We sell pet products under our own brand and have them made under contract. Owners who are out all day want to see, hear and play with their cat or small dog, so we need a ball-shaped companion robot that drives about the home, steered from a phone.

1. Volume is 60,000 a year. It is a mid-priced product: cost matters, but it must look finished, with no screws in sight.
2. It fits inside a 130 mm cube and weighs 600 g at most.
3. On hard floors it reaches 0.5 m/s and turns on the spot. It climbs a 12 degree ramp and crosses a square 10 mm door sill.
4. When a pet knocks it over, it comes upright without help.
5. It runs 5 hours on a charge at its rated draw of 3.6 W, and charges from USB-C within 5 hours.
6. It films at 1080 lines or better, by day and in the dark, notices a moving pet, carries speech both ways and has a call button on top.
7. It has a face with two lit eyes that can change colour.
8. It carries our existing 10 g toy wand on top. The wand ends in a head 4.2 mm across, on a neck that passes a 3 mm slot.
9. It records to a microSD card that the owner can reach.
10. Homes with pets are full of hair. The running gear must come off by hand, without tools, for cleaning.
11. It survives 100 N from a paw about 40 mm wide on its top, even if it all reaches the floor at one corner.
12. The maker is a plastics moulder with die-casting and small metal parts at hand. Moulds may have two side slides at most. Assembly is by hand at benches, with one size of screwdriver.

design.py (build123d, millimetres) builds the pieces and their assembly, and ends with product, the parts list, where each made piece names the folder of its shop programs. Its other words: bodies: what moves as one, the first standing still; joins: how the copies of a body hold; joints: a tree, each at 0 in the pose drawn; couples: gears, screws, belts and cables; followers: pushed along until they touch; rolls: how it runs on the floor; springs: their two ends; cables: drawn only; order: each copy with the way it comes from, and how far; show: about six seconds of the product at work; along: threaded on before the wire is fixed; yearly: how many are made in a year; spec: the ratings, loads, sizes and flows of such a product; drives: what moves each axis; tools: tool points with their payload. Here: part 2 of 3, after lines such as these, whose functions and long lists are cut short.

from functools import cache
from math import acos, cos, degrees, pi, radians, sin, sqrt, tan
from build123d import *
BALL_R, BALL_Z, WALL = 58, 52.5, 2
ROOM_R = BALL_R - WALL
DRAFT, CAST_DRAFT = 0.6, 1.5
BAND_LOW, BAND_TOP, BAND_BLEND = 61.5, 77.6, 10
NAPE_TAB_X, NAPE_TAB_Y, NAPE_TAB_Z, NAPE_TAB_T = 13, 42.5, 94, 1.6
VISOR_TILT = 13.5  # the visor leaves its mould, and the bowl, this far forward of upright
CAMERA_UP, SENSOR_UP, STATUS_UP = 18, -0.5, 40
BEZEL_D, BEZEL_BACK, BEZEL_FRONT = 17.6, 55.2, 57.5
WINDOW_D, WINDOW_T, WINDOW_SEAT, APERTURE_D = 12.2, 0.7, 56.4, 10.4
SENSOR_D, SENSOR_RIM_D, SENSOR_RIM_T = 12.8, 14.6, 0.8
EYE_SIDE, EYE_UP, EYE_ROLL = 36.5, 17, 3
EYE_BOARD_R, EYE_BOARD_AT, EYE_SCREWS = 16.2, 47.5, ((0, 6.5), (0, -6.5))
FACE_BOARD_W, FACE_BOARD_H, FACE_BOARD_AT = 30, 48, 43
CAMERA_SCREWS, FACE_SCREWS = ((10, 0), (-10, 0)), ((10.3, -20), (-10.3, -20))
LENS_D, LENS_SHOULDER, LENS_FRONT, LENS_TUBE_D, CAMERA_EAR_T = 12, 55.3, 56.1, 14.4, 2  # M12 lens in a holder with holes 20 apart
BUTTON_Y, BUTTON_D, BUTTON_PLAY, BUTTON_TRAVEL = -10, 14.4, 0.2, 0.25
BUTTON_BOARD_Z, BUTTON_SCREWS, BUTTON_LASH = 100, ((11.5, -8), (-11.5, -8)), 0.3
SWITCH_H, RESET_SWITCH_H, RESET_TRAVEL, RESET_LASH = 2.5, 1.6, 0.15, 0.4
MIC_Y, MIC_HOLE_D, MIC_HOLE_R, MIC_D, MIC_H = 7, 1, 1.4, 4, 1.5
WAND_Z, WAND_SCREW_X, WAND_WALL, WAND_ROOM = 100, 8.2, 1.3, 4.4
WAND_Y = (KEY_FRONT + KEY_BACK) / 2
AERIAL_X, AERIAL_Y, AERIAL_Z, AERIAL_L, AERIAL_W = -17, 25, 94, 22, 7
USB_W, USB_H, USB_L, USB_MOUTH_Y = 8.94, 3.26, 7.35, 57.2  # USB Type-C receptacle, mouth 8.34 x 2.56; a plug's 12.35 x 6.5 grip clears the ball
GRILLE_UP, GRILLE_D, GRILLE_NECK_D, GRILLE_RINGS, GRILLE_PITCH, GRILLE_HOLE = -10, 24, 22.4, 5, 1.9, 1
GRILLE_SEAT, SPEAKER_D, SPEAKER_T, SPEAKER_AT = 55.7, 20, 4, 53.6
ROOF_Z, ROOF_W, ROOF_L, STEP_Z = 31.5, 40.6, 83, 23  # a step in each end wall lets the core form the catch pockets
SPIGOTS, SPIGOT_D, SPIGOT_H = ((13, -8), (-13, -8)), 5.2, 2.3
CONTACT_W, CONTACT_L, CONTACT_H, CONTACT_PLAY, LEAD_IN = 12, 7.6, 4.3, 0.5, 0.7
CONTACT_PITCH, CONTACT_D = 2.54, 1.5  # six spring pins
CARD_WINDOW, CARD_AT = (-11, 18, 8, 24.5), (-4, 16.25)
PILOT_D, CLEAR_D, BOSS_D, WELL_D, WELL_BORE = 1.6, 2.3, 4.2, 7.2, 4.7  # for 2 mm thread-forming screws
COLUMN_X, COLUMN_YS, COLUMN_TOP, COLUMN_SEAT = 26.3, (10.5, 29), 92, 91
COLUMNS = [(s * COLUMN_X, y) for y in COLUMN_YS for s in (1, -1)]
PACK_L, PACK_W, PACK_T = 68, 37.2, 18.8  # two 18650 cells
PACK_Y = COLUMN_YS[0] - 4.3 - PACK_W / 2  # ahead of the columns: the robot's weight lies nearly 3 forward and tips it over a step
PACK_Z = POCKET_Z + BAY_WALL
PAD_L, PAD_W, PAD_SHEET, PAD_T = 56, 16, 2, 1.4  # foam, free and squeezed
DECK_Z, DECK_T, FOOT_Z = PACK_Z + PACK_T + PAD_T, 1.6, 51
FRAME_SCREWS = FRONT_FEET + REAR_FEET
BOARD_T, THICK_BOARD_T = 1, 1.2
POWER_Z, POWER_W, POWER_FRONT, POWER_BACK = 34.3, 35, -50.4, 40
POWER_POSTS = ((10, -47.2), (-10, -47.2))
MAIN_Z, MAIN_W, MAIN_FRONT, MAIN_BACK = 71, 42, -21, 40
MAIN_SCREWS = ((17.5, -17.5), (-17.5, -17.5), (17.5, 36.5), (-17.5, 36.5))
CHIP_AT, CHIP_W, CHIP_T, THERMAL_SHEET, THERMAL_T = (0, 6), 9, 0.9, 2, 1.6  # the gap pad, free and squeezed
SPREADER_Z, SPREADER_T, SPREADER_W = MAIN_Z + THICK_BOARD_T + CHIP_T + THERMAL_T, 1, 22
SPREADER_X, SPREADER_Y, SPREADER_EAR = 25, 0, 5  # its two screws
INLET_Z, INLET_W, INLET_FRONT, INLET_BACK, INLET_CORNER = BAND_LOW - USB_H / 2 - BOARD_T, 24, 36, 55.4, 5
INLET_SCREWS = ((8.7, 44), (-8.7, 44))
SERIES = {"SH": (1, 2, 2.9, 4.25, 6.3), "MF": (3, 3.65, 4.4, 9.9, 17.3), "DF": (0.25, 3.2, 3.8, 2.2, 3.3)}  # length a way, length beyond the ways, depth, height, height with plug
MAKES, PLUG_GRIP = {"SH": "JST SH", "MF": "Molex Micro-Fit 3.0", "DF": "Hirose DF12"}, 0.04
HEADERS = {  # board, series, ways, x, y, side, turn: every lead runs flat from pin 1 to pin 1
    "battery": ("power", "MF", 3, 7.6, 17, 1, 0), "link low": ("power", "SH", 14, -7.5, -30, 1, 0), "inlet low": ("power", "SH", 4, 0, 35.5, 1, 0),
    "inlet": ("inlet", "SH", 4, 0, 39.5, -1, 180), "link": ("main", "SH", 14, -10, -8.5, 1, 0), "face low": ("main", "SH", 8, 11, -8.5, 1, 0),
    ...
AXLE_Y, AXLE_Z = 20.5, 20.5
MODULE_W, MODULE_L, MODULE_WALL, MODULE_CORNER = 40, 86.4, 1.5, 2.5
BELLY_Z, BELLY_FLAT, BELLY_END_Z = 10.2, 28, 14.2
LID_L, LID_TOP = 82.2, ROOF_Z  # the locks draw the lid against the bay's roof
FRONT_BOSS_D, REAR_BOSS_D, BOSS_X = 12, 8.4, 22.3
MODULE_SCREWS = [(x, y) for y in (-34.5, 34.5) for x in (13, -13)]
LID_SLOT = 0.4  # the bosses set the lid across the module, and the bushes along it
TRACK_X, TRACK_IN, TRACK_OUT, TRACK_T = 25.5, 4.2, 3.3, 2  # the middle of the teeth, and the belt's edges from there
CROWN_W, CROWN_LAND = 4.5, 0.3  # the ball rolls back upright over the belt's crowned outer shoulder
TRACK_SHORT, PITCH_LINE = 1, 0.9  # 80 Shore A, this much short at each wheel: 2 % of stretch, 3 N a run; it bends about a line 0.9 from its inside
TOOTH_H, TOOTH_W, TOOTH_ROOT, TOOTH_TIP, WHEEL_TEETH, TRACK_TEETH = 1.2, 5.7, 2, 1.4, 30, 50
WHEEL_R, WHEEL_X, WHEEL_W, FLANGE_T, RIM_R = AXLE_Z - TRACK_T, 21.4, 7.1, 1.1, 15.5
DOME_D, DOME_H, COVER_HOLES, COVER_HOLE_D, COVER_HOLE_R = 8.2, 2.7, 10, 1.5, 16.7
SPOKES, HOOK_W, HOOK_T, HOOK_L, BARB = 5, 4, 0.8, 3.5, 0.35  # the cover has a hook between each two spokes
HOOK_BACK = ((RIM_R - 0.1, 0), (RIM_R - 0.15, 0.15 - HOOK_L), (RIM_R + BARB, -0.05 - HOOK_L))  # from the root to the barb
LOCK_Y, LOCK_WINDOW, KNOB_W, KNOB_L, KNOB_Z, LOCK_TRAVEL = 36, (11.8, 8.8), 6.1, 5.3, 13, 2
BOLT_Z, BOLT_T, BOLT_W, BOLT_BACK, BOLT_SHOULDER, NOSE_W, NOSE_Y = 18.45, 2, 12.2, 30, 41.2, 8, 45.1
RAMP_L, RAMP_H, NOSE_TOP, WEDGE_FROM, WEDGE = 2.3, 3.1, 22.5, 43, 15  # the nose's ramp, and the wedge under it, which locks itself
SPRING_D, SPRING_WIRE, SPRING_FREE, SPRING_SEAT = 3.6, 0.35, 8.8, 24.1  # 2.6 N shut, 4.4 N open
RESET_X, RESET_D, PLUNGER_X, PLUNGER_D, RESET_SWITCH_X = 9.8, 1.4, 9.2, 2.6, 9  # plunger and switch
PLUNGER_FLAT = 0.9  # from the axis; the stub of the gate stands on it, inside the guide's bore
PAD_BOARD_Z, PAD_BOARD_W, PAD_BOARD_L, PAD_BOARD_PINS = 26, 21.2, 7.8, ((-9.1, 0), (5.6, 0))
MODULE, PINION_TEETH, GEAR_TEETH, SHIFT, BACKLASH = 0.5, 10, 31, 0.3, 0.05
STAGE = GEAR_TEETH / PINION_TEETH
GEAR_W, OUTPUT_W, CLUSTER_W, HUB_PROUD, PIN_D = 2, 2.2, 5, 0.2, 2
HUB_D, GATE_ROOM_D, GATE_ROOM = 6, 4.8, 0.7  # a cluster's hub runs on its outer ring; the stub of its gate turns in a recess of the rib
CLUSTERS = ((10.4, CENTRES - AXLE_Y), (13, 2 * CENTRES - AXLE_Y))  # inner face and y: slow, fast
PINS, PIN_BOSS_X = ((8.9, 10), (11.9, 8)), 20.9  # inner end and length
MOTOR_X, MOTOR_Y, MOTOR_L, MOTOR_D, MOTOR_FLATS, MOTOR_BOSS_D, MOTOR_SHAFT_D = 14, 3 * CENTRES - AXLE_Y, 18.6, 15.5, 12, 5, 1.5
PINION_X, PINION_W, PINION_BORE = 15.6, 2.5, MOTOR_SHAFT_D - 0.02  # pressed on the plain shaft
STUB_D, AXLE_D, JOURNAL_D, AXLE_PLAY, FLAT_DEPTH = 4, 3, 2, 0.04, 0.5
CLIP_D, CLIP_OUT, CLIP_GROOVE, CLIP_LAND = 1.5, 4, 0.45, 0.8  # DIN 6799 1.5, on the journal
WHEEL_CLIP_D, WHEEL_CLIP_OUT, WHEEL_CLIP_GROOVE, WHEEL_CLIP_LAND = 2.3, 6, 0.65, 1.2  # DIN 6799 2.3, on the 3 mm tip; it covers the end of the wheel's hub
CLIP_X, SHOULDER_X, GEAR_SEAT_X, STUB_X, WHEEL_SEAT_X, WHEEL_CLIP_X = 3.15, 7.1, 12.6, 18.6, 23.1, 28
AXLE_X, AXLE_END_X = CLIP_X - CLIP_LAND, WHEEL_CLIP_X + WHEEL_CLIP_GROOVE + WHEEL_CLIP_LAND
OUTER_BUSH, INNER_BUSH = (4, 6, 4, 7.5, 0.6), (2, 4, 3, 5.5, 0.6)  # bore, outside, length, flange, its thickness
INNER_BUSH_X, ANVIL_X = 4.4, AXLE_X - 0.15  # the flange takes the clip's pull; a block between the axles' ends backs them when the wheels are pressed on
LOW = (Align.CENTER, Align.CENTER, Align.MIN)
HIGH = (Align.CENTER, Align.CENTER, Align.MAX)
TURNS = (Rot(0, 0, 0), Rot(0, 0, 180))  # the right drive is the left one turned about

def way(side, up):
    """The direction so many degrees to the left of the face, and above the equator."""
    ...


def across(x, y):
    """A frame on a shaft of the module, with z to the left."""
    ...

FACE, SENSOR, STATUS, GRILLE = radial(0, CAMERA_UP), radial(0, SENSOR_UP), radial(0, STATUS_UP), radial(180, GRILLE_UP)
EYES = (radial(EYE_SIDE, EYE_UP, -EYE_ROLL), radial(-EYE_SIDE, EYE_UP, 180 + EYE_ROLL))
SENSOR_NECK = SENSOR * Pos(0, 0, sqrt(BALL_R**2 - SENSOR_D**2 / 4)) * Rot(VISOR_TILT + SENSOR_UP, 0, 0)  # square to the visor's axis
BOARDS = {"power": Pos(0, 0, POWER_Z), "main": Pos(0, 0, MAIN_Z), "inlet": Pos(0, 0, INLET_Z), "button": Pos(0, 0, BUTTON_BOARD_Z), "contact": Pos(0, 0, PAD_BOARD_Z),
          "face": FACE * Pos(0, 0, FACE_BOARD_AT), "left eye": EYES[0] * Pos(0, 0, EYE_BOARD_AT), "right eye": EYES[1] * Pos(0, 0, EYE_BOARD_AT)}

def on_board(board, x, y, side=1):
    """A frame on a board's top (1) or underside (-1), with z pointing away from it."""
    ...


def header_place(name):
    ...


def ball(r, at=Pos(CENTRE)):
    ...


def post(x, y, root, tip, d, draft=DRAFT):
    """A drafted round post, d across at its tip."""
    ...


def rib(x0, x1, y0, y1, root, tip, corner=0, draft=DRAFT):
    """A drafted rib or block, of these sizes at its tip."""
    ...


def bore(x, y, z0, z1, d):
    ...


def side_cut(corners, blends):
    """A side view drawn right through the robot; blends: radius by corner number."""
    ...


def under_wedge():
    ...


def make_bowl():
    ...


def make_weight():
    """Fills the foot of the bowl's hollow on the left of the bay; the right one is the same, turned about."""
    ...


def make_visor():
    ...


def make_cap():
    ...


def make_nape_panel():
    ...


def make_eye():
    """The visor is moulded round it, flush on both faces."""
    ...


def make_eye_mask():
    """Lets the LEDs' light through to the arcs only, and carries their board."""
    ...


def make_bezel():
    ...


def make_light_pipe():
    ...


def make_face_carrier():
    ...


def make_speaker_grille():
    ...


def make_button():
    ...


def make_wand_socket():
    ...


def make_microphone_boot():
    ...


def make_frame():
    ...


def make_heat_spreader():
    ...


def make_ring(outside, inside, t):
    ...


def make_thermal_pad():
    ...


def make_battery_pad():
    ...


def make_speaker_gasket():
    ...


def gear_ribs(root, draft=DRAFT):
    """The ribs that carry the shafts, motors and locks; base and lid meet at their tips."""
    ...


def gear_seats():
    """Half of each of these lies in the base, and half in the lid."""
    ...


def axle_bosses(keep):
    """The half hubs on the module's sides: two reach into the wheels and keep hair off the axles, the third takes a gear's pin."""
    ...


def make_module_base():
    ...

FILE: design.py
def lid_windows():
    """The openings that take the bay's two spigots and its contact block, each with its lead-in."""
    with BuildPart() as p:
        with BuildSketch(Plane.XY.offset(ROOF_Z - LEAD_IN)) as plan:
            RectangleRounded(CONTACT_W + 2 * CONTACT_PLAY, CONTACT_L + 2 * CONTACT_PLAY, 0.5)
            with Locations(*SPIGOTS):
                Circle(SPIGOT_D / 2 + 0.2)
        extrude(amount=LEAD_IN - SPIGOT_H - 0.3)
        extrude(plan.sketch, amount=LEAD_IN + 0.1, taper=-45)
    return p.part


def nose_notches():
    """The noses of the lock bolts stand up through the lid's flanges."""
    return [turn * rib(-NOSE_W / 2 - 0.25, NOSE_W / 2 + 0.25, LID_L / 2 - MODULE_WALL - 0.2, NOSE_Y, AXLE_Z - 1, NOSE_TOP + 0.3) for turn in TURNS]


def make_module_lid():
    ceiling = LID_TOP - MODULE_WALL
    with BuildPart() as p:
        with BuildSketch(Plane.XY.offset(AXLE_Z)):
            RectangleRounded(MODULE_W, LID_L, MODULE_CORNER)
        extrude(amount=LID_TOP - AXLE_Z, taper=DRAFT)
        chamfer(p.edges().group_by(Axis.Z)[-1], 0.6)
        with BuildSketch(Plane.XY.offset(AXLE_Z)):  # flanges over the lock bolts
            RectangleRounded(MODULE_W, MODULE_L, MODULE_CORNER)
        extrude(amount=MODULE_WALL, taper=DRAFT)
        with BuildSketch(Plane.XY.offset(AXLE_Z)):
            RectangleRounded(MODULE_W - 2 * MODULE_WALL, LID_L - 2 * MODULE_WALL, MODULE_CORNER - MODULE_WALL)
        extrude(amount=ceiling - AXLE_Z, taper=DRAFT, mode=Mode.SUBTRACT)
        add([*gear_ribs(ceiling + 0.3), axle_bosses(Keep.TOP)])
        add([post(x, y, ceiling + 0.3, AXLE_Z, WELL_D) for x, y in MODULE_SCREWS])
        for turn in TURNS:
            add([turn * rib(s * 4.9, s * 6, BOLT_BACK - 2, LID_L / 2 - 1, ceiling + 0.3, AXLE_Z) for s in (1, -1)])  # keep the bolt down
            add(turn * rib(-0.5, 0.5, SPRING_SEAT - 0.6, BOLT_BACK, ceiling + 0.3, BOLT_Z + (BOLT_T + SPRING_D) / 2 + 0.1))
            add(turn * rib(CONTACT_W / 2 + CONTACT_PLAY + 0.2, CONTACT_W / 2 + CONTACT_PLAY + 1.3, -3.2, 3.2, ceiling + 0.3, PAD_BOARD_Z + BOARD_T))  # holds the contact board
        add(gear_seats(), mode=Mode.SUBTRACT)
        add([post(x, y, LID_TOP + 1, AXLE_Z + 2.4, WELL_BORE) for x, y in MODULE_SCREWS], mode=Mode.SUBTRACT)
        for d, depth in ((CLEAR_D, 2.4), (BOSS_D + 0.2, 0.6)):  # for the screws, and for the base's bosses
            with BuildSketch(Plane.XY.offset(AXLE_Z)):
                with Locations(*MODULE_SCREWS):
                    SlotCenterToCenter(LID_SLOT, d, rotation=90)
            extrude(amount=depth, mode=Mode.SUBTRACT)
        add([lid_windows(), *nose_notches()], mode=Mode.SUBTRACT)
    return p.part


def make_lock_bolt():
    top, knob_y = BOLT_Z + BOLT_T, LOCK_Y + LOCK_TRAVEL / 2
    with BuildPart() as p:
        with BuildSketch(Plane.XY.offset(BOLT_Z)):
            for w, y0, y1 in ((BOLT_W, BOLT_BACK, BOLT_SHOULDER), (NOSE_W, BOLT_BACK, NOSE_Y), (1.8, BOLT_BACK - 2.2, BOLT_BACK)):  # plate, nose, spring peg
                with Locations((0, (y0 + y1) / 2)):
                    Rectangle(w, y1 - y0)
        extrude(amount=BOLT_T)
        add(rib(-NOSE_W / 2 + 0.05, NOSE_W / 2 - 0.05, NOSE_Y - RAMP_L - 0.6, NOSE_Y - 0.1, top, NOSE_TOP))
        add(side_cut([(NOSE_Y - RAMP_L, NOSE_TOP), (NOSE_Y, NOSE_TOP - RAMP_H), (NOSE_Y, NOSE_TOP)], {}), mode=Mode.SUBTRACT)  # the ramp that the bay's edge pushes back
        add(under_wedge(), mode=Mode.SUBTRACT)  # the spring drives the wedge up the catch's floor and takes up all play
        add(rib(-KNOB_W / 2, KNOB_W / 2, knob_y - KNOB_L / 2, knob_y + KNOB_L / 2, BOLT_Z, KNOB_Z, 1.6))
        add(rib(-2.4, 2.4, knob_y - 2.4, knob_y - 0.8, KNOB_Z, KNOB_Z - 1, 0.7))  # ridge for the fingernail
        add(rib(-KNOB_W / 2 + 1.3, KNOB_W / 2 - 1.3, knob_y - KNOB_L / 2 + 1.3, knob_y + KNOB_L / 2 - 1.3, top + 1, KNOB_Z + 1.3, 0.5), mode=Mode.SUBTRACT)
    return p.part


def make_lock_spring():
    return make_ring(SPRING_D, SPRING_D - 2 * SPRING_WIRE, BOLT_BACK - SPRING_SEAT)


def make_reset_plunger():
    length = PAD_BOARD_Z - RESET_SWITCH_H - RESET_LASH - BELLY_Z - MODULE_WALL
    with BuildPart() as p:
        with BuildSketch(Plane.XZ):
            Polygon((0, 0), (PLUNGER_D / 2, 0), (PLUNGER_D / 2 - length * tan(radians(DRAFT)), length), (0, length), align=None)
        revolve(axis=Axis.Z)
        split(bisect_by=Plane((PLUNGER_FLAT, 0, 0), z_dir=(cos(radians(DRAFT)), 0, sin(radians(DRAFT)))), keep=Keep.BOTTOM)
    return p.part


def gear_outline(teeth, shift, turn):
    """Involute teeth of 20 degrees; the first one stands at the angle turn."""
    pitch = MODULE * teeth / 2
    base, root, tip = pitch * cos(radians(20)), pitch - MODULE * (1.25 - shift), pitch + MODULE * (1 + shift)

    def flank(r, side):
        angle = acos(min(base / r, 1))
        half = (MODULE * (pi / 2 + 2 * shift * tan(radians(20))) - BACKLASH) / (2 * pitch) + tan(radians(20)) - radians(20) - tan(angle) + angle
        return Vector(r, 0).rotate(Axis.Z, side * degrees(half))

    start, step = max(base, root), 360 / teeth
    with BuildLine() as tooth:
        for side in (-1, 1):
            ThreePointArc(flank(start, side), flank((start + tip) / 2, side), flank(tip, side))
            if root < base:
                Line(flank(root, side), flank(base, side))
        Line(flank(tip, -1), flank(tip, 1))
        Line(flank(root, 1), flank(root, -1).rotate(Axis.Z, step))
    with BuildSketch() as outline:
        make_face([edge.rotate(Axis.Z, turn + k * step) for k in range(teeth) for edge in tooth.edges()])
    return outline.sketch


def pinion_outline():
    return gear_outline(PINION_TEETH, SHIFT, 0)


def wheel_outline():
    return gear_outline(GEAR_TEETH, -SHIFT, 90)


def flat_bore(d, z0, z1):
    """The D hole that is pressed on an axle's flat."""
    with BuildPart() as p:
        with BuildSketch(Plane.XY.offset(z0)):
            Circle(d / 2 - 0.04)
            with Locations((d / 2 - FLAT_DEPTH, 0)):
                Rectangle(2, d, align=(Align.MIN, Align.CENTER), mode=Mode.SUBTRACT)
        extrude(amount=z1 - z0)
    return p.part


def make_motor_pinion():
    with BuildPart() as p:
        extrude(pinion_outline(), amount=PINION_W, dir=(0, 0, 1))
        add(bore(0, 0, 0, PINION_W, PINION_BORE), mode=Mode.SUBTRACT)
    return p.part


def make_cluster_gear():
    face = CLUSTER_W - HUB_PROUD
    with BuildPart() as p:
        extrude(Pos(0, 0, face - GEAR_W) * wheel_outline(), amount=GEAR_W, dir=(0, 0, 1))
        extrude(pinion_outline(), amount=face - GEAR_W, dir=(0, 0, 1))
        with BuildSketch(Plane.XY.offset(face)):  # the web is thinner than rim and hub
            Circle(5.6)
        extrude(amount=-0.6, mode=Mode.SUBTRACT)
        add(bore(0, 0, face - 0.6, CLUSTER_W, HUB_D))
        add(bore(0, 0, 0, CLUSTER_W, PIN_D + 0.12), mode=Mode.SUBTRACT)
    return p.part


def make_output_gear():
    length = GEAR_SEAT_X - SHOULDER_X
    with BuildPart() as p:
        extrude(wheel_outline(), amount=-OUTPUT_W, dir=(0, 0, 1))
        add(post(0, 0, -OUTPUT_W, -length, 6.2))
        add(flat_bore(AXLE_D, -length, 0), mode=Mode.SUBTRACT)
    return p.part


def make_axle():
    stub, r, journal = ((d - AXLE_PLAY) / 2 for d in (STUB_D, AXLE_D, JOURNAL_D))
    shoulder, step, tip, length = (x - AXLE_X for x in (SHOULDER_X, STUB_X, WHEEL_CLIP_X, AXLE_END_X))
    with BuildPart() as p:
        with BuildSketch(Plane.XZ):
            Polygon((0, 0), (journal - 0.2, 0), (journal, 0.2), (journal, shoulder), (r - 0.2, shoulder), (r, shoulder + 0.2), (r, step - stub + r), (stub, step),
                    (stub, tip - 0.4), (stub - 0.4, tip), (r, tip), (r, length - 0.2), (r - 0.2, length), (0, length), align=None)
            for d, z, w in ((CLIP_D, CLIP_LAND, CLIP_GROOVE), (WHEEL_CLIP_D, tip, WHEEL_CLIP_GROOVE)):  # grooves for the two clips
                with Locations((d / 2, z)):
                    Rectangle(1, w, align=Align.MIN, mode=Mode.SUBTRACT)
        revolve(axis=Axis.Z)
        for d, z0, z1 in ((AXLE_D, shoulder, GEAR_SEAT_X - AXLE_X), (STUB_D, WHEEL_SEAT_X - AXLE_X, tip)):  # flats for gear and wheel
            with Locations((d / 2 - FLAT_DEPTH, 0, z0)):
                Box(1, d, z1 - z0, align=(Align.MIN, Align.CENTER, Align.MIN), mode=Mode.SUBTRACT)
    return p.part


def hook_windows():
    """Through these the mould reaches the ledges on which the cover's hooks catch."""
    catch = WHEEL_W - HOOK_L
    ring = turned((RIM_R - 1.6, -0.1), (RIM_R + BARB + 0.12, -0.1), (RIM_R + BARB + 0.05, catch), (RIM_R - 0.05, catch + 0.2), (RIM_R - 1.4, catch + 0.2))
    window = ring & rib(5, WHEEL_R, -HOOK_W / 2 - 0.4, HOOK_W / 2 + 0.4, -1, WHEEL_W)
    return [window.rotate(Axis.Z, k * 360 / SPOKES) for k in range(SPOKES)]


def make_wheel():
    seat, floor, hub = WHEEL_SEAT_X - WHEEL_X, WHEEL_R - TOOTH_H - 0.2, WHEEL_CLIP_X - 0.15 - WHEEL_X
    recess, hub_r = FRONT_BOSS_D / 2 + 0.6, STUB_D / 2 + 1.4
    with BuildPart() as p:
        with BuildSketch(Plane.XZ):
            Polygon((0, seat), (recess - 0.1, seat), (recess, 0), (WHEEL_R, 0), (WHEEL_R, WHEEL_W), (RIM_R, WHEEL_W), (RIM_R - 0.1, seat), (recess + 1.4, seat), (recess + 0.6, seat + 1.5),
                    (hub_r + 0.1, seat + 1.5), (hub_r, hub - 0.5), (hub_r - 0.5, hub), (0, hub), align=None)
        revolve(axis=Axis.Z)
        with BuildSketch(Plane.XY.offset(FLANGE_T)):  # pockets for the belt's teeth
            with PolarLocations(floor, WHEEL_TEETH):
                Polygon((0, -TOOTH_TIP / 2 - 0.2), (1.6, -TOOTH_ROOT / 2 - 0.3), (1.6, TOOTH_ROOT / 2 + 0.3), (0, TOOTH_TIP / 2 + 0.2), align=None)
        extrude(amount=WHEEL_W, mode=Mode.SUBTRACT)
        add([rib(hub_r - 0.5, RIM_R + 0.7, -0.5, 0.5, seat - 0.2, 5).rotate(Axis.Z, (k + 0.5) * 360 / SPOKES) - bore(0, 0, 0, seat + 0.5, 2 * recess + 1) for k in range(SPOKES)])
        add([*hook_windows(), flat_bore(STUB_D, 0, hub)], mode=Mode.SUBTRACT)
    return p.part


def make_wheel_cover():
    back, tip = HOOK_BACK[0][0], -HOOK_L - 1.3
    with BuildPart() as hook:
        with BuildSketch(Plane.XZ):
            Polygon(*HOOK_BACK, (RIM_R + BARB, -0.35 - HOOK_L), (back - 0.1, tip), (back - HOOK_T, tip), (back - HOOK_T - 0.1, 0), align=None)
        revolve(axis=Axis.Z)
        add(rib(0, WHEEL_R, -HOOK_W / 2, HOOK_W / 2, 0, tip), mode=Mode.INTERSECT)
    with BuildPart() as p:
        with BuildSketch(Plane.XZ):
            with BuildLine():
                Polyline((DOME_D / 2 - 0.8, 0), (WHEEL_R - 0.1, 0), (WHEEL_R - 0.1, 0.4), (WHEEL_R - 0.6, FLANGE_T), (DOME_D / 2, FLANGE_T))
                TangentArc((0, FLANGE_T + DOME_H), (DOME_D / 2, FLANGE_T), tangent=(1, 0))
                Line((0, FLANGE_T + DOME_H), (0, DOME_H))
                TangentArc((0, DOME_H), (DOME_D / 2 - 0.8, 0), tangent=(1, 0))
            make_face()
        revolve(axis=Axis.Z)
        with BuildSketch():
            with PolarLocations(COVER_HOLE_R, COVER_HOLES):
                Circle(COVER_HOLE_D / 2)
        extrude(amount=FLANGE_T, mode=Mode.SUBTRACT)
        with PolarLocations(0, SPOKES):
            add(hook.part)
    return p.part


def make_track():
    end, r = AXLE_Y - TRACK_SHORT, WHEEL_R + PITCH_LINE
    bend, pitch = pi * r / 2, (2 * pi * r + 4 * end) / TRACK_TEETH  # one pitch all round, on the line about which the belt bends
    places = []
    for k in range(TRACK_TEETH // 2):
        s = (k + 0.5) * pitch - bend - end  # from the middle of a straight run
        places.append(Pos(0, max(-end, min(s, end))) * Rot(0, 0, degrees((max(s - end, 0) + min(s + end, 0)) / r)) * Pos(WHEEL_R, 0))
    with BuildSketch(Plane.XZ.offset(-end)) as section:
        with BuildLine():
            Polyline((WHEEL_R + CROWN_LAND, TRACK_OUT), (WHEEL_R, TRACK_OUT), (WHEEL_R, -TRACK_IN), (AXLE_Z - 0.7, -TRACK_IN))
            TangentArc((AXLE_Z - 0.7, -TRACK_IN), (AXLE_Z, 0.7 - TRACK_IN), tangent=(1, 0))
            Line((AXLE_Z, 0.7 - TRACK_IN), (AXLE_Z, TRACK_OUT - CROWN_W))
            TangentArc((AXLE_Z, TRACK_OUT - CROWN_W), (WHEEL_R + CROWN_LAND, TRACK_OUT), tangent=(0, 1))
        make_face()
    with BuildPart() as p:
        for turn in TURNS:
            extrude(turn * section.sketch, amount=2 * end, dir=Plane(turn).y_dir * -1)
            revolve(turn * section.sketch, axis=Axis((turn * Pos(0, end)).position, (0, 0, 1)), revolution_arc=180)
        with BuildSketch():
            with Locations(*[turn * at for turn in TURNS for at in places]):
                Polygon((-TOOTH_H, -TOOTH_TIP / 2), (0.2, -TOOTH_ROOT / 2), (0.2, TOOTH_ROOT / 2), (-TOOTH_H, TOOTH_TIP / 2), align=None)
        extrude(amount=TOOTH_W / 2, both=True)
    return p.part


# ================================================================ circuit boards, bare
def make_board(w, y0, y1, t, holes, corner=2, d=2.2):
    with BuildPart() as p:
        with BuildSketch():
            with Locations((0, (y0 + y1) / 2)):
                RectangleRounded(w, y1 - y0, corner)
            with Locations(*holes):
                Circle(d / 2, mode=Mode.SUBTRACT)
        extrude(amount=t)
    return p.part


def make_power_board():
    return make_board(POWER_W, POWER_FRONT, POWER_BACK, THICK_BOARD_T, (*SPIGOTS, *POWER_POSTS), 6)


def make_main_board():
    return make_board(MAIN_W, MAIN_FRONT, MAIN_BACK, THICK_BOARD_T, MAIN_SCREWS)


def make_button_board():
    return make_board(29, BUTTON_Y - 5, MIC_Y + 4.5, BOARD_T, BUTTON_SCREWS)


def make_contact_board():
    return make_board(PAD_BOARD_W, -PAD_BOARD_L / 2, PAD_BOARD_L / 2, BOARD_T, PAD_BOARD_PINS, 1, 1.6)


def make_inlet_board():
    return make_board(INLET_W, INLET_FRONT, INLET_BACK, BOARD_T, INLET_SCREWS, INLET_CORNER)


def make_face_board():
    with BuildPart() as p:
        add(make_board(FACE_BOARD_W, -FACE_BOARD_H / 2 - 0.5, FACE_BOARD_H / 2 - 0.5, BOARD_T, (*CAMERA_SCREWS, *FACE_SCREWS), 4))
        Hole(LENS_D / 2 + 0.3)
    return p.part


def make_eye_board():
    with BuildPart() as p:
        Cylinder(EYE_BOARD_R, BOARD_T, align=LOW)
        with Locations(*EYE_SCREWS):
            Hole(1.1)
    return p.part


# ================================================================ bought parts
def turned(*profile):
    with BuildPart() as p:
        with BuildSketch(Plane.XZ):
            Polygon(*profile, align=None)
        revolve(axis=Axis.Z)
    return p.part


def make_screw(d, length):
    """Pan-head thread-forming screw."""
    with BuildPart() as p:
        add(turned((0, -length), (0.1 * d, -length), (d / 2, 0.8 * d - length), (d / 2, 0), (0.95 * d, 0), (0.95 * d, 0.48 * d), (0.65 * d, 0.83 * d), (0, 0.83 * d)))
        with BuildSketch(Plane.XY.offset(0.83 * d)):
            with PolarLocations(0, 2, angular_range=180):
                Rectangle(d, d / 4)
        extrude(amount=-0.45 * d, mode=Mode.SUBTRACT)
    return p.part


def make_pin(length):
    r = PIN_D / 2
    return turned((0, 0), (r - 0.2, 0), (r, 0.2), (r, length - 0.2), (r - 0.2, length), (0, length))


def make_bush(d, outside, length, flange, thick):
    """Sintered bronze flanged bush; the origin is under the flange."""
    return turned((d / 2, thick - length), (outside / 2 - 0.2, thick - length), (outside / 2, thick - length + 0.2), (outside / 2, 0), (flange / 2, 0), (flange / 2, thick), (d / 2, thick))


def make_clip(d, outside, groove):
    with BuildPart() as p:
        with BuildSketch():
            Circle(outside / 2)
            Circle(d / 2, mode=Mode.SUBTRACT)
            Polygon((0, -0.4 * d), (outside / 2, -0.6 * d), (outside / 2, 0.6 * d), (0, 0.4 * d), align=None, mode=Mode.SUBTRACT)
        extrude(amount=groove - 0.05)
    return p.part


def make_motor_can():
    with BuildPart() as p:
        with BuildSketch():
            Circle(MOTOR_D / 2)
            Rectangle(MOTOR_D + 1, MOTOR_FLATS, mode=Mode.INTERSECT)
        extrude(amount=-MOTOR_L)
        add([bore(0, 0, 0, 1.3, MOTOR_BOSS_D), bore(0, 0, -MOTOR_L - 1.2, -MOTOR_L, MOTOR_BOSS_D)])
        with Locations((0, 0, -MOTOR_L)), GridLocations(0, 8, 1, 2):  # terminals
            Box(0.3, 1.4, 2.2, align=HIGH)
        add(bore(0, 0, 1 - MOTOR_L, 2, MOTOR_SHAFT_D + 0.06), mode=Mode.SUBTRACT)
    return p.part


def make_motor_rotor():
    r, end = MOTOR_SHAFT_D / 2, PINION_X - MOTOR_X + PINION_W
    return turned((0, 1.1 - MOTOR_L), (r, 1.1 - MOTOR_L), (r, end - 0.3), (r - 0.2, end), (0, end))


def make_camera():
    with BuildPart() as p:
        with BuildSketch(Plane.XY.offset(FACE_BOARD_AT)):
            RectangleRounded(15.6, 15.6, 1)
        extrude(amount=-4.5)
        with BuildSketch(Plane.XY.offset(FACE_BOARD_AT)):
            SlotCenterToCenter(2 * CAMERA_SCREWS[0][0], 4.4)
            with Locations(*CAMERA_SCREWS):
                Circle(1.1, mode=Mode.SUBTRACT)
        extrude(amount=-CAMERA_EAR_T)
        add(turned((0, FACE_BOARD_AT), (LENS_D / 2, FACE_BOARD_AT), (LENS_D / 2, LENS_SHOULDER - 0.3), (LENS_D / 2 - 0.3, LENS_SHOULDER), (4.9, LENS_SHOULDER),
                   (4.9, LENS_FRONT), (3.6, LENS_FRONT), (2.6, LENS_FRONT - 0.4), (0, LENS_FRONT)))
    return p.part


def make_sensor_lens():
    neck = SENSOR.inverse() * SENSOR_NECK
    with BuildPart() as p:
        add(neck * bore(0, 0, -5, 4, SENSOR_D) & ball(BALL_R, Rot(0, 90, 0)))
        add(bore(0, 0, 50, 60, SENSOR_RIM_D) & ball(ROOM_R, Rot(0, 90, 0)))
        add([ball(ROOM_R - SENSOR_RIM_T, Rot(0, 90, 0)), neck * bore(0, 0, -5, 4, SENSOR_D - 1.4) & ball(BALL_R - 0.6, Rot(0, 90, 0))], mode=Mode.SUBTRACT)
    return p.part


def make_speaker():
    r = SPEAKER_D / 2
    return turned((0, -SPEAKER_T), (6, -SPEAKER_T), (6, -2.4), (r - 1, -1.4), (r, -1.4), (r, 0), (r - 2, 0), (4, -0.9), (0, -0.4))


def make_battery_pack():
    with BuildPart() as p:
        with BuildSketch(Plane.YZ):
            SlotOverall(PACK_W, PACK_T)
        extrude(amount=PACK_L / 2, both=True)
        chamfer(p.faces().filter_by(Axis.X).edges(), 0.8)
    return p.part


def make_usb_socket():
    with BuildPart() as p:
        with BuildSketch(Plane.XZ):
            SlotOverall(USB_W, USB_H)
        extrude(amount=USB_L)
        with BuildSketch(Plane.XZ):
            SlotOverall(8.34, 2.56)
            Rectangle(6.69, 0.7, mode=Mode.SUBTRACT)
        extrude(amount=6.2, mode=Mode.SUBTRACT)
        with Locations((0, -1, 0)):
            Box(7, 1, 1, align=(Align.CENTER, Align.MIN, Align.CENTER), mode=Mode.SUBTRACT)
    return p.part


def make_card_socket():
    with BuildPart() as p:
        Box(11.4, 12, 1.5, align=LOW)
        with Locations((-3.5, 0, 0.25)):  # microSD, 15 x 11 x 1
            Box(15.2, 11.1, 0.98, align=LOW, mode=Mode.SUBTRACT)
    return p.part


def make_contact_block():
    with BuildPart() as p:
        Box(CONTACT_W, CONTACT_L, CONTACT_H, align=LOW)
        with GridLocations(CONTACT_PITCH, CONTACT_PITCH, 3, 2):
            Hole(CONTACT_D / 2)
    return p.part


def make_contact_pin():
    """A spring pin, as long as it is when it presses on its pad."""
    barrel, length = POWER_Z - ROOF_Z + SPIGOT_H, POWER_Z - PAD_BOARD_Z - BOARD_T + 0.03
    return turned((0, 0), (CONTACT_D / 2, 0), (CONTACT_D / 2, barrel), (0.45, barrel), (0.45, length - 0.2), (0.3, length), (0, length))


def make_switch_body(w, l, h):
    with BuildPart() as p:
        Box(w, l, h - 0.45, align=LOW)
        add(bore(0, 0, 0.4, h, 0.55 * w + 0.1), mode=Mode.SUBTRACT)
    return p.part


def make_switch_key(w, h):
    return bore(0, 0, 0.4 + BUTTON_TRAVEL, h, 0.55 * w)


def make_header(series, ways):
    pitch, over, depth, height, _ = SERIES[series]
    with BuildPart() as p:
        Box(pitch * ways + over, depth, height, align=LOW)
        add(make_plug(series, ways, 0), mode=Mode.SUBTRACT)
    return p.part


def make_plug(series, ways, grip=PLUG_GRIP):
    pitch, over, depth, height, top = SERIES[series]
    with BuildPart() as p:
        with BuildSketch(Plane.XY.offset(1.3)):
            Rectangle(pitch * ways + over - 1.2 + grip, depth - 1.1)
            with Locations((0, depth / 4)):  # the key
                Rectangle(pitch * (ways - 1), depth / 2)
        extrude(amount=height - 1.3)
        with Locations((0, 0, height)):
            Box(pitch * ways + over, depth, top - height, align=LOW)
    return p.part


# ================================================================ assembly
def headers_of(series, ways):
    return [name for name, h in HEADERS.items() if h[1:3] == (series, ways)]


AXLES = [turn * across(0, y) for turn in TURNS for y in (-AXLE_Y, AXLE_Y)]  # left driven, left idler, right driven, right idler
DOWN = Rot(180, 0, 0)

if __name__ == "__main__":
    axle, wheel, cover, track, cluster, output, pinion = make_axle(), make_wheel(), make_wheel_cover(), make_track(), make_cluster_gear(), make_output_gear(), make_motor_pinion()
    bolt, spring, eye, mask, eye_board = make_lock_bolt(), make_lock_spring(), make_eye(), make_eye_mask(), make_eye_board()
    clip, wheel_clip = make_clip(CLIP_D, CLIP_OUT, CLIP_GROOVE), make_clip(WHEEL_CLIP_D, WHEEL_CLIP_OUT, WHEEL_CLIP_GROOVE)
    outer_bush, inner_bush, can, rotor = make_bush(*OUTER_BUSH), make_bush(*INNER_BUSH), make_motor_can(), make_motor_rotor()
    short, middle, long = make_screw(2, 5), make_screw(2, 6), make_screw(2, 8)
    assembly = Compound(children=[
        Location() * make_bowl(),  # Bowl-1
        Location() * make_visor(),  # Visor-1
        Location() * make_cap(),  # Cap-1
        Location() * make_nape_panel(),  # Nape panel-1
        *[at * eye for at in EYES],  # Eye
        *[at * mask for at in EYES],  # Eye mask
        FACE * make_bezel(),  # Camera bezel-1
        FACE * Pos(0, 0, WINDOW_SEAT) * bore(0, 0, 0, WINDOW_T, WINDOW_D),  # Camera window-1
        FACE * Pos(0, 0, BEZEL_BACK - 0.8) * Solid.make_torus(LENS_D / 2 + 0.75, 0.75),  # Lens seal-1
        FACE * make_face_carrier(),  # Face carrier-1
        FACE * make_camera(),  # Camera-1
        SENSOR * make_sensor_lens(),  # Sensor lens-1
        STATUS * make_light_pipe(),  # Light pipe-1
        GRILLE * make_speaker_grille(),  # Speaker grille-1
        GRILLE * Pos(0, 0, SPEAKER_AT) * make_speaker_gasket(),  # Speaker gasket-1
        GRILLE * Pos(0, 0, SPEAKER_AT) * make_speaker(),  # Speaker-1
        *[turn * make_weight() for turn in TURNS],  # Weight
        Location() * make_button(),  # Button-1
        Location() * make_wand_socket(),  # Wand socket-1
        Pos(AERIAL_X + 0.05, AERIAL_Y, AERIAL_Z + 1 + AERIAL_W / 2) * Rot(0, DRAFT, 0) * Pos(0.1, 0, 0) * Box(0.2, AERIAL_L, AERIAL_W),  # Antenna-1
        Location() * make_frame(),  # Frame-1
        Pos(0, PACK_Y, PACK_Z + PACK_T / 2) * make_battery_pack(),  # Battery pack-1
        Pos(0, PACK_Y, DECK_Z - PAD_SHEET) * make_battery_pad(),  # Battery pad-1
        BOARDS["power"] * make_power_board(),  # Power board-1
        BOARDS["main"] * make_main_board(),  # Main board-1

        BOARDS["face"] * make_face_board(),  # Face board-1
        *[BOARDS[side] * eye_board for side in ("left eye", "right eye")],  # Eye board
        BOARDS["button"] * make_button_board(),  # Button board-1
        BOARDS["inlet"] * make_inlet_board(),  # Inlet board-1
        BOARDS["contact"] * make_contact_board(),  # Contact board-1
        on_board("main", *CHIP_AT) * Box(CHIP_W, CHIP_W, CHIP_T, align=LOW),  # Video processor-1
        Pos(*CHIP_AT, SPREADER_Z - THERMAL_SHEET) * make_thermal_pad(),  # Thermal pad-1
        Pos(0, 0, SPREADER_Z) * make_heat_spreader(),  # Heat spreader-1
        Pos(0, USB_MOUTH_Y, BAND_LOW) * make_usb_socket(),  # USB-C socket-1
        on_board("power", *CARD_AT, -1) * make_card_socket(),  # Card socket-1
        on_board("power", *CARD_AT, -1) * Pos(-3.45, 0, 0.24) * Box(15, 11, 1, align=LOW),  # Memory card-1
        on_board("power", 0, 0, -1) * make_contact_block(),  # Contact block-1
        *[on_board("power", 0, 0, -1) * at * make_contact_pin() for at in GridLocations(CONTACT_PITCH, CONTACT_PITCH, 3, 2)],  # Contact pin
        on_board("button", 0, BUTTON_Y) * make_switch_body(5.2, 5.2, SWITCH_H),  # Top switch-1
        on_board("button", 0, BUTTON_Y) * make_switch_key(5.2, SWITCH_H),  # Top switch key-1
        on_board("contact", RESET_SWITCH_X, 0, -1) * make_switch_body(2.5, 3, RESET_SWITCH_H),  # Reset switch-1
        on_board("contact", RESET_SWITCH_X, 0, -1) * make_switch_key(2.5, RESET_SWITCH_H),  # Reset switch key-1
        on_board("button", 0, MIC_Y) * bore(0, 0, 0, MIC_H, MIC_D),  # Microphone-1
        on_board("button", 0, MIC_Y) * make_microphone_boot(),  # Microphone boot-1
        *[header_place(name) * make_header("MF", 3) for name in headers_of("MF", 3)],  # Header MF3
        *[header_place(name) * make_header("SH", 2) for name in headers_of("SH", 2)],  # Header SH2
        *[header_place(name) * make_header("SH", 4) for name in headers_of("SH", 4)],  # Header SH4
        *[header_place(name) * make_header("SH", 8) for name in headers_of("SH", 8)],  # Header SH8
        *[header_place(name) * make_header("SH", 14) for name in headers_of("SH", 14)],  # Header SH14
        *[header_place(name) * make_header("DF", 20) for name in headers_of("DF", 20)],  # Header DF20
        *[header_place(name) * make_plug("MF", 3) for name in headers_of("MF", 3)],  # Plug MF3
        *[header_place(name) * make_plug("SH", 2) for name in headers_of("SH", 2)],  # Plug SH2
        *[header_place(name) * make_plug("SH", 4) for name in headers_of("SH", 4)],  # Plug SH4
        *[header_place(name) * make_plug("SH", 8) for name in headers_of("SH", 8)],  # Plug SH8
        *[header_place(name) * make_plug("SH", 14) for name in headers_of("SH", 14)],  # Plug SH14
        *[header_place(name) * make_plug("DF", 20) for name in headers_of("DF", 20)],  # Plug DF20
        Location() * make_module_base(),  # Module base-1
        Location() * make_module_lid(),  # Module lid-1
        *[turn * bolt for turn in TURNS],  # Lock bolt
        *[turn * Pos(0, SPRING_SEAT, BOLT_Z + BOLT_T / 2) * Rot(-90, 0, 0) * spring for turn in TURNS],  # Lock spring
        Pos(PLUNGER_X, 0, BELLY_Z + MODULE_WALL) * make_reset_plunger(),  # Reset plunger-1
        *[turn * across(MOTOR_X, MOTOR_Y) * can for turn in TURNS],  # Motor
        *[turn * across(MOTOR_X, MOTOR_Y) * rotor for turn in TURNS],  # Motor rotor
        *[turn * across(PINION_X, MOTOR_Y) * pinion for turn in TURNS],  # Motor pinion
        *[turn * across(x, y) * cluster for turn in TURNS for x, y in CLUSTERS],  # Cluster gear
        *[turn * across(PINS[0][0], CLUSTERS[0][1]) * make_pin(PINS[0][1]) for turn in TURNS],  # Long pin
        *[turn * across(PINS[1][0], CLUSTERS[1][1]) * make_pin(PINS[1][1]) for turn in TURNS],  # Short pin
        *[at * Pos(0, 0, GEAR_SEAT_X) * output for at in AXLES[::2]],  # Output gear
        *[at * Pos(0, 0, AXLE_X) * axle for at in AXLES],  # Axle
        *[at * Pos(0, 0, CLIP_X + 0.03) * clip for at in AXLES],  # Axle clip
        *[at * Pos(0, 0, WHEEL_CLIP_X + 0.03) * wheel_clip for at in AXLES],  # Wheel clip
        *[at * Pos(0, 0, INNER_BUSH_X) * DOWN * inner_bush for at in AXLES],  # Inner bush
        *[at * Pos(0, 0, BOSS_X) * outer_bush for at in AXLES],  # Outer bush
        *[at * Pos(0, 0, WHEEL_X) * wheel for at in AXLES],  # Wheel
        *[at * Pos(0, 0, WHEEL_X + WHEEL_W) * cover for at in AXLES],  # Wheel cover
        *[turn * across(TRACK_X, 0) * track for turn in TURNS],  # Track
        *[on_board(side, x, y, -1) * short for side in ("left eye", "right eye") for x, y in EYE_SCREWS],  # Screw 2x5
        *[on_board(board, x, y, -1) * short for board, holes in (("button", BUTTON_SCREWS), ("inlet", INLET_SCREWS), ("face", FACE_SCREWS)) for x, y in holes],  # Screw 2x5
        *[on_board("power", x, y) * middle for x, y in (*SPIGOTS, *POWER_POSTS)],  # Screw 2x6
        *[Pos(x, y, FOOT_Z + DECK_T) * middle for x, y in FRAME_SCREWS],  # Screw 2x6
        *[on_board("main", x, y) * middle for x, y in MAIN_SCREWS],  # Screw 2x6
        *[Pos(s * SPREADER_X, SPREADER_Y, SPREADER_Z + SPREADER_T) * middle for s in (1, -1)],  # Screw 2x6
        *[Pos(s * NAPE_TAB_X, NAPE_TAB_Y, NAPE_TAB_Z - NAPE_TAB_T) * DOWN * middle for s in (1, -1)],  # Screw 2x6
        *[Pos(s * WAND_SCREW_X, WAND_Y, WAND_Z) * DOWN * middle for s in (1, -1)],  # Screw 2x6
        *[Pos(x, y, AXLE_Z + 2.4) * long for x, y in MODULE_SCREWS],  # Screw 2x8
        *[FACE * Pos(x, y, FACE_BOARD_AT - CAMERA_EAR_T) * DOWN * long for x, y in CAMERA_SCREWS],  # Screw 2x8
        *[Pos(x, y, COLUMN_SEAT - 1.8) * DOWN * long for x, y in COLUMNS],  # Screw 2x8
    ])


# ================================================================ product
def copies(piece, *numbers):
    return [f"{piece}-{n}" for n in numbers]


def connector(kind, name):
    """The copy of the "Header" or "Plug" at that place."""
    series, ways = HEADERS[name][1:3]
    return f"{kind} {series}{ways}-{headers_of(series, ways).index(name) + 1}"


def put(what, way=(0, 0, 1), travel=30, **more):
    return {"put": [what] if isinstance(what, str) else what, "from": list(way), "travel": travel, **more}


def group(name, first, *steps):
    return {"group": name, "steps": [{"put": [first] if isinstance(first, str) else first}, *steps]}


def fit(kind, *names):
    return put([connector(kind, name) for name in names], Plane(header_place(names[0])).z_dir, 10 if "battery" in names else 6)


def made(material, finish, **more):
    return {"material": material, "finish": finish, **more}


def bought(name, finish, grams, **more):
    return {"bought": name, "finish": finish, "grams": grams, **more}


def lead(d, finish, *points, body="ball"):
    return {"d": d, "finish": finish, "through": [[body, [round(v, 2) for v in at], [round(v, 3) for v in heading]] for at, heading in points]}


def mouth(name, sense=1, along=0):
    """Where a lead leaves (1) or enters (-1) its plug."""
    at = Plane(header_place(name))
    return at.from_local_coords((along, 0, SERIES[HEADERS[name][1]][4])), at.z_dir * sense


def harness(start, end, colours, *way):
    """The cores of a lead, side by side: each joins the pins of the same number."""
    across_way = 1 if Plane(header_place(start)).x_dir.X > 0 else -1
    places = [k - (len(colours) - 1) / 2 for k in range(len(colours))]
    return [lead(0.7, f"{colour} rubber", mouth(start, 1, x), *((Vector(at) + Vector(across_way * x, 0, 0), heading) for at, heading in way), mouth(end, -1, x)) for x, colour in zip(places, colours)]


def local(frame, at, heading):
    frame = Plane(frame)
    return frame.from_local_coords(at), frame.from_local_coords(heading) - frame.origin


UP, UNDER, FORE, AFT = (0, 0, 1), (0, 0, -1), (0, -1, 0), (0, 1, 0)
WHITE, BLACK, GLOSS, NATURAL = "#ecebe6 plastic", "#1b1b1d plastic", "#0a0a0c plastic", "#f2efe2 plastic"
SIDES = (("left", 1), ("right", -1))
MOTOR = "brushed DC motor FF-030, 1.5 mm shaft, 3.7 V, 10000 rpm, 4 mN m and 1.2 A at stall, with a 35 mm lead"
CONTACT_BLOCK = "spring pin connector 2 x 3, pitch 2.54, 2 A and 0.6 N a pin"
TOP_SWITCH, RESET_SWITCH = "tactile switch 5.2 x 5.2 x 2.5, 1.6 N, 12 V 50 mA", "tactile switch B3U-1000P, 1.5 N, 12 V 50 mA"

pieces = {
    "Bowl": made("PC-ABS", WHITE), "Cap": made("PC-ABS", WHITE), "Nape panel": made("PC-ABS", WHITE),
    "Visor": made("PC", GLOSS),  # a smoked, infrared-passing grade: 85 % at 850 nm for the night lights, 10 % of daylight for the light sensor
    "Face carrier": made("PC", BLACK), "Eye mask": made("PC", BLACK),  # an opaque, carbon-black grade
    "Eye": made("PC", "#e4f6f6 plastic"),  # an opal, diffusing grade
    "Camera bezel": made("PC", "#3a3a3e plastic"), "Light pipe": made("PC", "clear"),
    "Speaker grille": made("PC-ABS", WHITE), "Button": made("ABS", WHITE), "Wand socket": made("acetal (POM)", "#8c8c8c plastic"), "Frame": made("ABS", "#55585c plastic"),
    "Module base": made("zinc", "#ecebe6 paint"), "Weight": made("zinc", "zinc steel"), "Module lid": made("PC-ABS", WHITE), "Lock bolt": made("acetal (POM)", "#c9c9c6 plastic"), "Reset plunger": made("acetal (POM)", BLACK),
    "Cluster gear": made("acetal (POM)", NATURAL), "Output gear": made("PA6", "#d9d2b4 plastic"), "Wheel": made("acetal (POM)", BLACK), "Wheel cover": made("acetal (POM)", BLACK),
    "Track": made("TPU", "black rubber"), "Microphone boot": made("silicone", "black rubber"), "Motor pinion": made("brass C360", "brass"), "Axle": made("stainless steel 420", "stainless steel"),
    "Lock spring": made("spring steel", "steel"), "Heat spreader": made("aluminium 1050-H14", "aluminium"),
    "Battery pad": made("foam", "black foam"), "Speaker gasket": made("foam", "black foam"),
    **{f"{name} board": made("FR4", "green plastic") for name in ("Power", "Main", "Face", "Eye", "Button", "Inlet", "Contact")}}
for name, piece in pieces.items():
    piece["folder"] = name.lower().replace(" ", "_")
pieces |= {
    "Motor": bought(MOTOR, "zinc steel", 12), "Motor rotor": bought(MOTOR, "steel", 0.3),
    "Outer bush": bought("sintered bronze flanged bush 4 x 6 x 4", "bronze", 0.5, material="sintered bronze"),
    "Inner bush": bought("sintered bronze flanged bush 2 x 4 x 3", "bronze", 0.25, material="sintered bronze"),
    "Long pin": {"bought": "ISO2338 2x10"}, "Short pin": {"bought": "ISO2338 2x8"}, "Axle clip": {"bought": "DIN6799 1.5"}, "Wheel clip": {"bought": "DIN6799 2.3"}, "Lens seal": {"bought": "ORING 12x1.5"},
    **{f"Screw 2x{length}": {"bought": f"TAPPING 2x{length}"} for length in (5, 6, 8)},
    "Battery pack": bought("lithium-ion pack 1S2P 18650, 3.7 V 6000 mAh, with protection board and 100k NTC thermistor B3950", "#2f62b8 plastic", 100),
    "Camera": bought("camera module 2304 x 1296, M12 lens 137 degrees, dual-band filter for visible light and 850 nm, 3.3 V 0.3 W, 20-way flex 70 long", BLACK, 7),
    "Camera window": bought("anti-reflective cover glass 12.2 x 0.7", "#1d2026 glass", 0.2, material="glass"),
    "Sensor lens": bought("Fresnel lens cap 12.8 for a pyroelectric sensor", "#2c2e2f plastic", 0.15, material="HDPE"),
    "Speaker": bought("speaker 20 mm, 8 ohm 1 W", "blackened steel", 3), "Microphone": bought("electret microphone 4 x 1.5, 2 V", "aluminium", 0.1),
    "Antenna": bought("self-adhesive flex antenna 2.4 and 5 GHz, U.FL lead", BLACK, 0.3),
    "Video processor": bought("video processor with memory, QFN-64 9 x 9, 0.8 W", BLACK, 0.3),
    "Thermal pad": bought("thermal gap pad 9 x 9 x 2, ceramic-filled silicone, 3 W/m K, 30 Shore 00", "#7f9fc4 rubber", 0.5, material="silicone"),
    "USB-C socket": bought("USB Type-C receptacle, 6 pins, 5 V 3 A", "stainless steel", 0.6),
    "Card socket": bought("microSD socket Molex 104031", "stainless steel", 0.6), "Memory card": bought("microSD card 32 GB", BLACK, 0.3),
    "Contact block": bought(CONTACT_BLOCK, BLACK, 0.6), "Contact pin": bought(CONTACT_BLOCK, "gold", 0.05, material="brass"),
    "Top switch": bought(TOP_SWITCH, "stainless steel", 0.1), "Top switch key": bought(TOP_SWITCH, BLACK, 0.02),
    "Reset switch": bought(RESET_SWITCH, "stainless steel", 0.03), "Reset switch key": bought(RESET_SWITCH, BLACK, 0.01)}
for _, series, ways, *_ in HEADERS.values():
    pieces[f"Header {series}{ways}"] = bought(f"{MAKES[series]} header, {ways} ways, top entry", "#e8dcc0 plastic", round(0.03 * ways * SERIES[series][0] ** 2, 2))
    pieces[f"Plug {series}{ways}"] = bought(f"{MAKES[series]} keyed plug, {ways} ways, on its lead", "white plastic", round(0.15 * ways * SERIES[series][0] ** 2, 2))

# the belts run round their wheels, but are listed with the module
bodies = {"ball": [], "button": ["Button-1", "Top switch key-1"], "reset": ["Reset plunger-1"], "reset key": ["Reset switch key-1"], "rear lock": ["Lock bolt-1"], "front lock": ["Lock bolt-2"],
          "module": ["Module base-1", "Module lid-1", "Contact board-1", "Reset switch-1", *(connector(kind, f"{side} motor") for kind in ("Header", "Plug") for side, _ in SIDES),
                     *copies("Screw 2x8", 1, 2, 3, 4), *copies("Inner bush", 1, 2, 3, 4), *copies("Outer bush", 1, 2, 3, 4),
                     *(copy for piece in ("Motor", "Long pin", "Short pin", "Lock spring", "Track") for copy in copies(piece, 1, 2))]}
joints = [
    {"name": "button", "type": "slide", "on": "ball", "moves": "button", "at": [0, BUTTON_Y, BALL_Z + BALL_R - 2], "axis": UNDER, "range": [0, BUTTON_TRAVEL], "holds_by": ["Top switch key-1", "Top switch-1"]},
    {"name": "module", "type": "slide", "on": "ball", "moves": "module", "at": [0, 0, AXLE_Z], "axis": UNDER, "range": [0, 40], "comes_out": True, "lifted": True,
     "after": {"rear lock": LOCK_TRAVEL, "front lock": LOCK_TRAVEL}, "holds_by": ["Lock bolt-1", "Bowl-1"]},  # both bolts hold it
    {"name": "reset", "type": "slide", "on": "module", "moves": "reset", "at": [PLUNGER_X, 0, AXLE_Z], "axis": UP, "range": [0, RESET_LASH + RESET_TRAVEL]},
    {"name": "reset key", "type": "slide", "on": "module", "moves": "reset key", "at": [RESET_SWITCH_X, 0, PAD_BOARD_Z - 1], "axis": UP, "range": [0, RESET_TRAVEL], "holds_by": ["Reset switch key-1", "Reset switch-1"]}]
joins, couples, springs, drives, gearing = [], [], [], [], []
for n, (end, s) in enumerate((("rear", 1), ("front", -1)), 1):
    z = BOLT_Z + BOLT_T / 2
    joints.append({"name": f"{end} lock", "type": "slide", "on": "module", "moves": f"{end} lock", "at": [0, s * LOCK_Y, z], "axis": [0, -s, 0], "range": [0, LOCK_TRAVEL]})
    springs.append({"copy": f"Lock spring-{n}", "from": ["module", [0, s * SPRING_SEAT, z]], "to": [f"{end} lock", [0, s * BOLT_BACK, z]]})
    gearing.append(group(f"{end} lock", f"Lock bolt-{n}", put(f"Lock spring-{n}", (0, -s, 0), 8)))
for n, (side, s) in enumerate(SIDES, 1):
    out, inward, slow, fast = (s, 0, 0), (-s, 0, 0), f"Cluster gear-{2 * n - 1}", f"Cluster gear-{2 * n}"
    for k, name in ((2 * n - 1, f"{side} track"), (2 * n, f"{side} idler")):
        gear = [f"Output gear-{n}"] if k % 2 else []
        clips = [f"Axle clip-{k}", f"Wheel clip-{k}"]
        bodies[name] = [f"Axle-{k}", *clips, f"Wheel-{k}", f"Wheel cover-{k}", *gear]
        joins += [[copy, f"Axle-{k}", "press"] for copy in (f"Wheel-{k}", *gear)] + [[f"Wheel cover-{k}", f"Wheel-{k}", "snap"], *([copy, f"Axle-{k}", "snap"] for copy in clips)]
        gearing.append(group(name, f"Axle-{k}", *(put(copy, inward, 14) for copy in (*gear, f"Inner bush-{k}")), put(clips[0], UP, 6), put(f"Outer bush-{k}", out, 14)))
    bodies |= {f"{side} slow gear": [slow], f"{side} fast gear": [fast], f"{side} motor": [f"Motor rotor-{n}", f"Motor pinion-{n}"]}
    shafts = (("track", TRACK_X, -AXLE_Y), ("idler", TRACK_X, AXLE_Y), ("slow gear", *CLUSTERS[0]), ("fast gear", *CLUSTERS[1]), ("motor", MOTOR_X, MOTOR_Y))
    joints += [{"name": f"{side} {name}", "type": "hinge", "on": "module", "moves": f"{side} {name}", "at": [s * x, s * y, AXLE_Z], "axis": [1, 0, 0]} for name, x, y in shafts]
    joins.append([f"Motor pinion-{n}", f"Motor rotor-{n}", "press"])
    couples += [{"follows": f"{side} slow gear", "drive": f"{side} track", "ratio": -STAGE, "between": [slow, f"Output gear-{n}"]},
                {"follows": f"{side} fast gear", "drive": f"{side} slow gear", "ratio": -STAGE, "between": [fast, slow]},
                {"follows": f"{side} motor", "drive": f"{side} fast gear", "ratio": -STAGE, "between": [f"Motor pinion-{n}", fast]},
                {"follows": f"{side} idler", "drive": f"{side} track", "between": [f"Wheel-{2 * n}", f"Wheel-{2 * n - 1}"], "belt": f"Track-{n}"}]
    drives.append({"joint": f"{side} track", "by": [f"Motor-{n}", f"Motor rotor-{n}"], "rated": 0.022, "peak": 0.064, "speed": 1680, "brake": False})
    gearing += [group(f"{side} slow gear", slow, put(f"Long pin-{n}", out, 12)), group(f"{side} fast gear", fast, put(f"Short pin-{n}", out, 12)),
                group(f"{side} motor", [f"Motor-{n}", f"Motor rotor-{n}"], put(f"Motor pinion-{n}", out, 6)),
                group(f"{side} train", f"@{side} track", *(put(f"@{side} {name}", (0, s, 0), 12) for name in ("slow gear", "fast gear", "motor")))]  # meshed in a nest, and set down as one

ON_BOARD = {"power": "Power board-1", "main": "Main board-1", "inlet": "Inlet board-1", "button": "Button board-1", "face": "Face board-1", "left eye": "Eye board-1", "right eye": "Eye board-2",
            "contact": "Contact board-1"}
for name, (board, *_) in HEADERS.items():  # the small plugs hold by friction; the battery's has a latch
    joins += [[connector("Header", name), ON_BOARD[board], "solder"], [connector("Plug", name), connector("Header", name), "press"]]
joins += [[f"{part}-1", f"{board} board-1", "solder"] for part, board in (("Video processor", "Main"), ("USB-C socket", "Inlet"), ("Card socket", "Power"),
                                                                         ("Top switch", "Button"), ("Microphone", "Button"), ("Reset switch", "Contact"))]
CONTACT_PINS = copies("Contact pin", *range(1, 7))
joins += [join for pin in CONTACT_PINS for join in ([pin, "Power board-1", "solder"], [pin, "Contact block-1", "press"])]
joins += [*(join for n in (1, 2) for join in (["Visor-1", f"Eye-{n}", "overmould"], [f"Eye mask-{n}", "Visor-1", "weld"])), ["Face carrier-1", "Visor-1", "weld"], ["Speaker grille-1", "Bowl-1", "weld"],
          ["Camera bezel-1", "Face carrier-1", "glue"], ["Camera window-1", "Camera bezel-1", "glue"], ["Light pipe-1", "Visor-1", "glue"],
          ["Speaker gasket-1", "Speaker grille-1", "glue"], ["Speaker-1", "Speaker grille-1", "glue"], ["Antenna-1", "Cap-1", "glue"], ["Battery pad-1", "Frame-1", "glue"],
          ["Thermal pad-1", "Heat spreader-1", "glue"],  # it clings by its own tack
          *([weight, "Bowl-1", "glue"] for weight in copies("Weight", 1, 2)),
          ["Memory card-1", "Card socket-1", "press"],  # the socket's spring contacts hold it
          ["Microphone boot-1", "Microphone-1", "press"]]

ahead, behind, back = way(0, CAMERA_UP), -way(0, CAMERA_UP), way(180, GRILLE_UP)
eye_backs = [-way(s * EYE_SIDE, EYE_UP) for _, s in SIDES]
order = [
    *gearing,
    group("contact board", "Contact board-1", put(["Reset switch-1", "Reset switch key-1"], UNDER, 5), fit("Header", "left motor", "right motor"), fit("Plug", "left motor", "right motor")),
    {"put": ["Module base-1"]},
    *(put(f"@{side} {name}") for side, _ in SIDES for name in ("idler", "train")),
    put("@rear lock"), put("@front lock"), put("Reset plunger-1"), put("@contact board"), put("Module lid-1"), put(copies("Screw 2x8", 1, 2, 3, 4)),
    *(put(copies("Wheel", 2 * n - 1, 2 * n), (s, 0, 0), 14) for n, (_, s) in enumerate(SIDES, 1)), put(copies("Wheel clip", 1, 2, 3, 4), UP, 6),
    *(put(what, (s, 0, 0), 14) for n, (_, s) in enumerate(SIDES, 1) for what in (f"Track-{n}", copies("Wheel cover", 2 * n - 1, 2 * n))),
    group("speaker", "Speaker grille-1", put("Speaker gasket-1", -back, 8), put("Speaker-1", -back, 8)),
    group("power board", "Power board-1", fit("Header", "battery", "link low", "inlet low"), put("Card socket-1", UNDER, 10), put(["Contact block-1", *CONTACT_PINS], UNDER, 10)),
    group("inlet board", "Inlet board-1", put("USB-C socket-1", UP, 8), fit("Header", "inlet"), fit("Plug", "inlet")),
    group("frame", "Frame-1", put("Battery pad-1", UNDER, 20), put("@inlet board", UNDER, 20), put(copies("Screw 2x5", 7, 8), UNDER, 20)),
    group("main board", "Main board-1", put("Video processor-1", UP, 5), fit("Header", "link", "face low", "button low", "speaker", "camera")),
    group("heat spreader", "Heat spreader-1", put("Thermal pad-1", UNDER, 5)),
    *(group(f"{side} eye board", f"Eye board-{n}", fit("Header", f"{side} eye")) for n, (side, _) in enumerate(SIDES, 1)),
    group("face board", "Face board-1", fit("Header", "face", "left eye low", "right eye low")),
    group("face", ["Eye-1", "Eye-2"], put("Visor-1", way(0, 90 - VISOR_TILT)), put("Sensor lens-1", -way(0, -VISOR_TILT), 10), put("Light pipe-1", -way(0, STATUS_UP), 12),
          *(step for n, (side, _) in enumerate(SIDES, 1) for step in (put(f"Eye mask-{n}", eye_backs[n - 1], 15), put(f"@{side} eye board", eye_backs[n - 1], 15), put(copies("Screw 2x5", 2 * n - 1, 2 * n), eye_backs[n - 1], 10))),
          put("Face carrier-1", behind, 20), put("@face board", behind, 15), put(copies("Screw 2x5", 9, 10), behind, 10), put("Camera-1", behind, 20), put(copies("Screw 2x8", 5, 6), behind, 12),
          put("Lens seal-1", ahead, 8), put("Camera bezel-1", ahead, 8), put("Camera window-1", ahead, 8),
          fit("Plug", "left eye"), fit("Plug", "right eye"), fit("Plug", "face", "left eye low", "right eye low")),
    group("button board", "Button board-1", put(["Top switch-1", "Top switch key-1"], UP, 5), put("Microphone-1", UP, 5), put("Microphone boot-1", UP, 5), fit("Header", "button"), fit("Plug", "button")),
    group("cap", "Cap-1", put("Antenna-1", (1, 0, -1), 6), put("Button-1", UNDER), put("@button board", UNDER), put(copies("Screw 2x5", 5, 6), UNDER), put("Wand socket-1", UNDER),
          put(copies("Screw 2x6", 17, 18), UNDER), put("Nape panel-1", UNDER), put(copies("Screw 2x6", 15, 16), UNDER)),
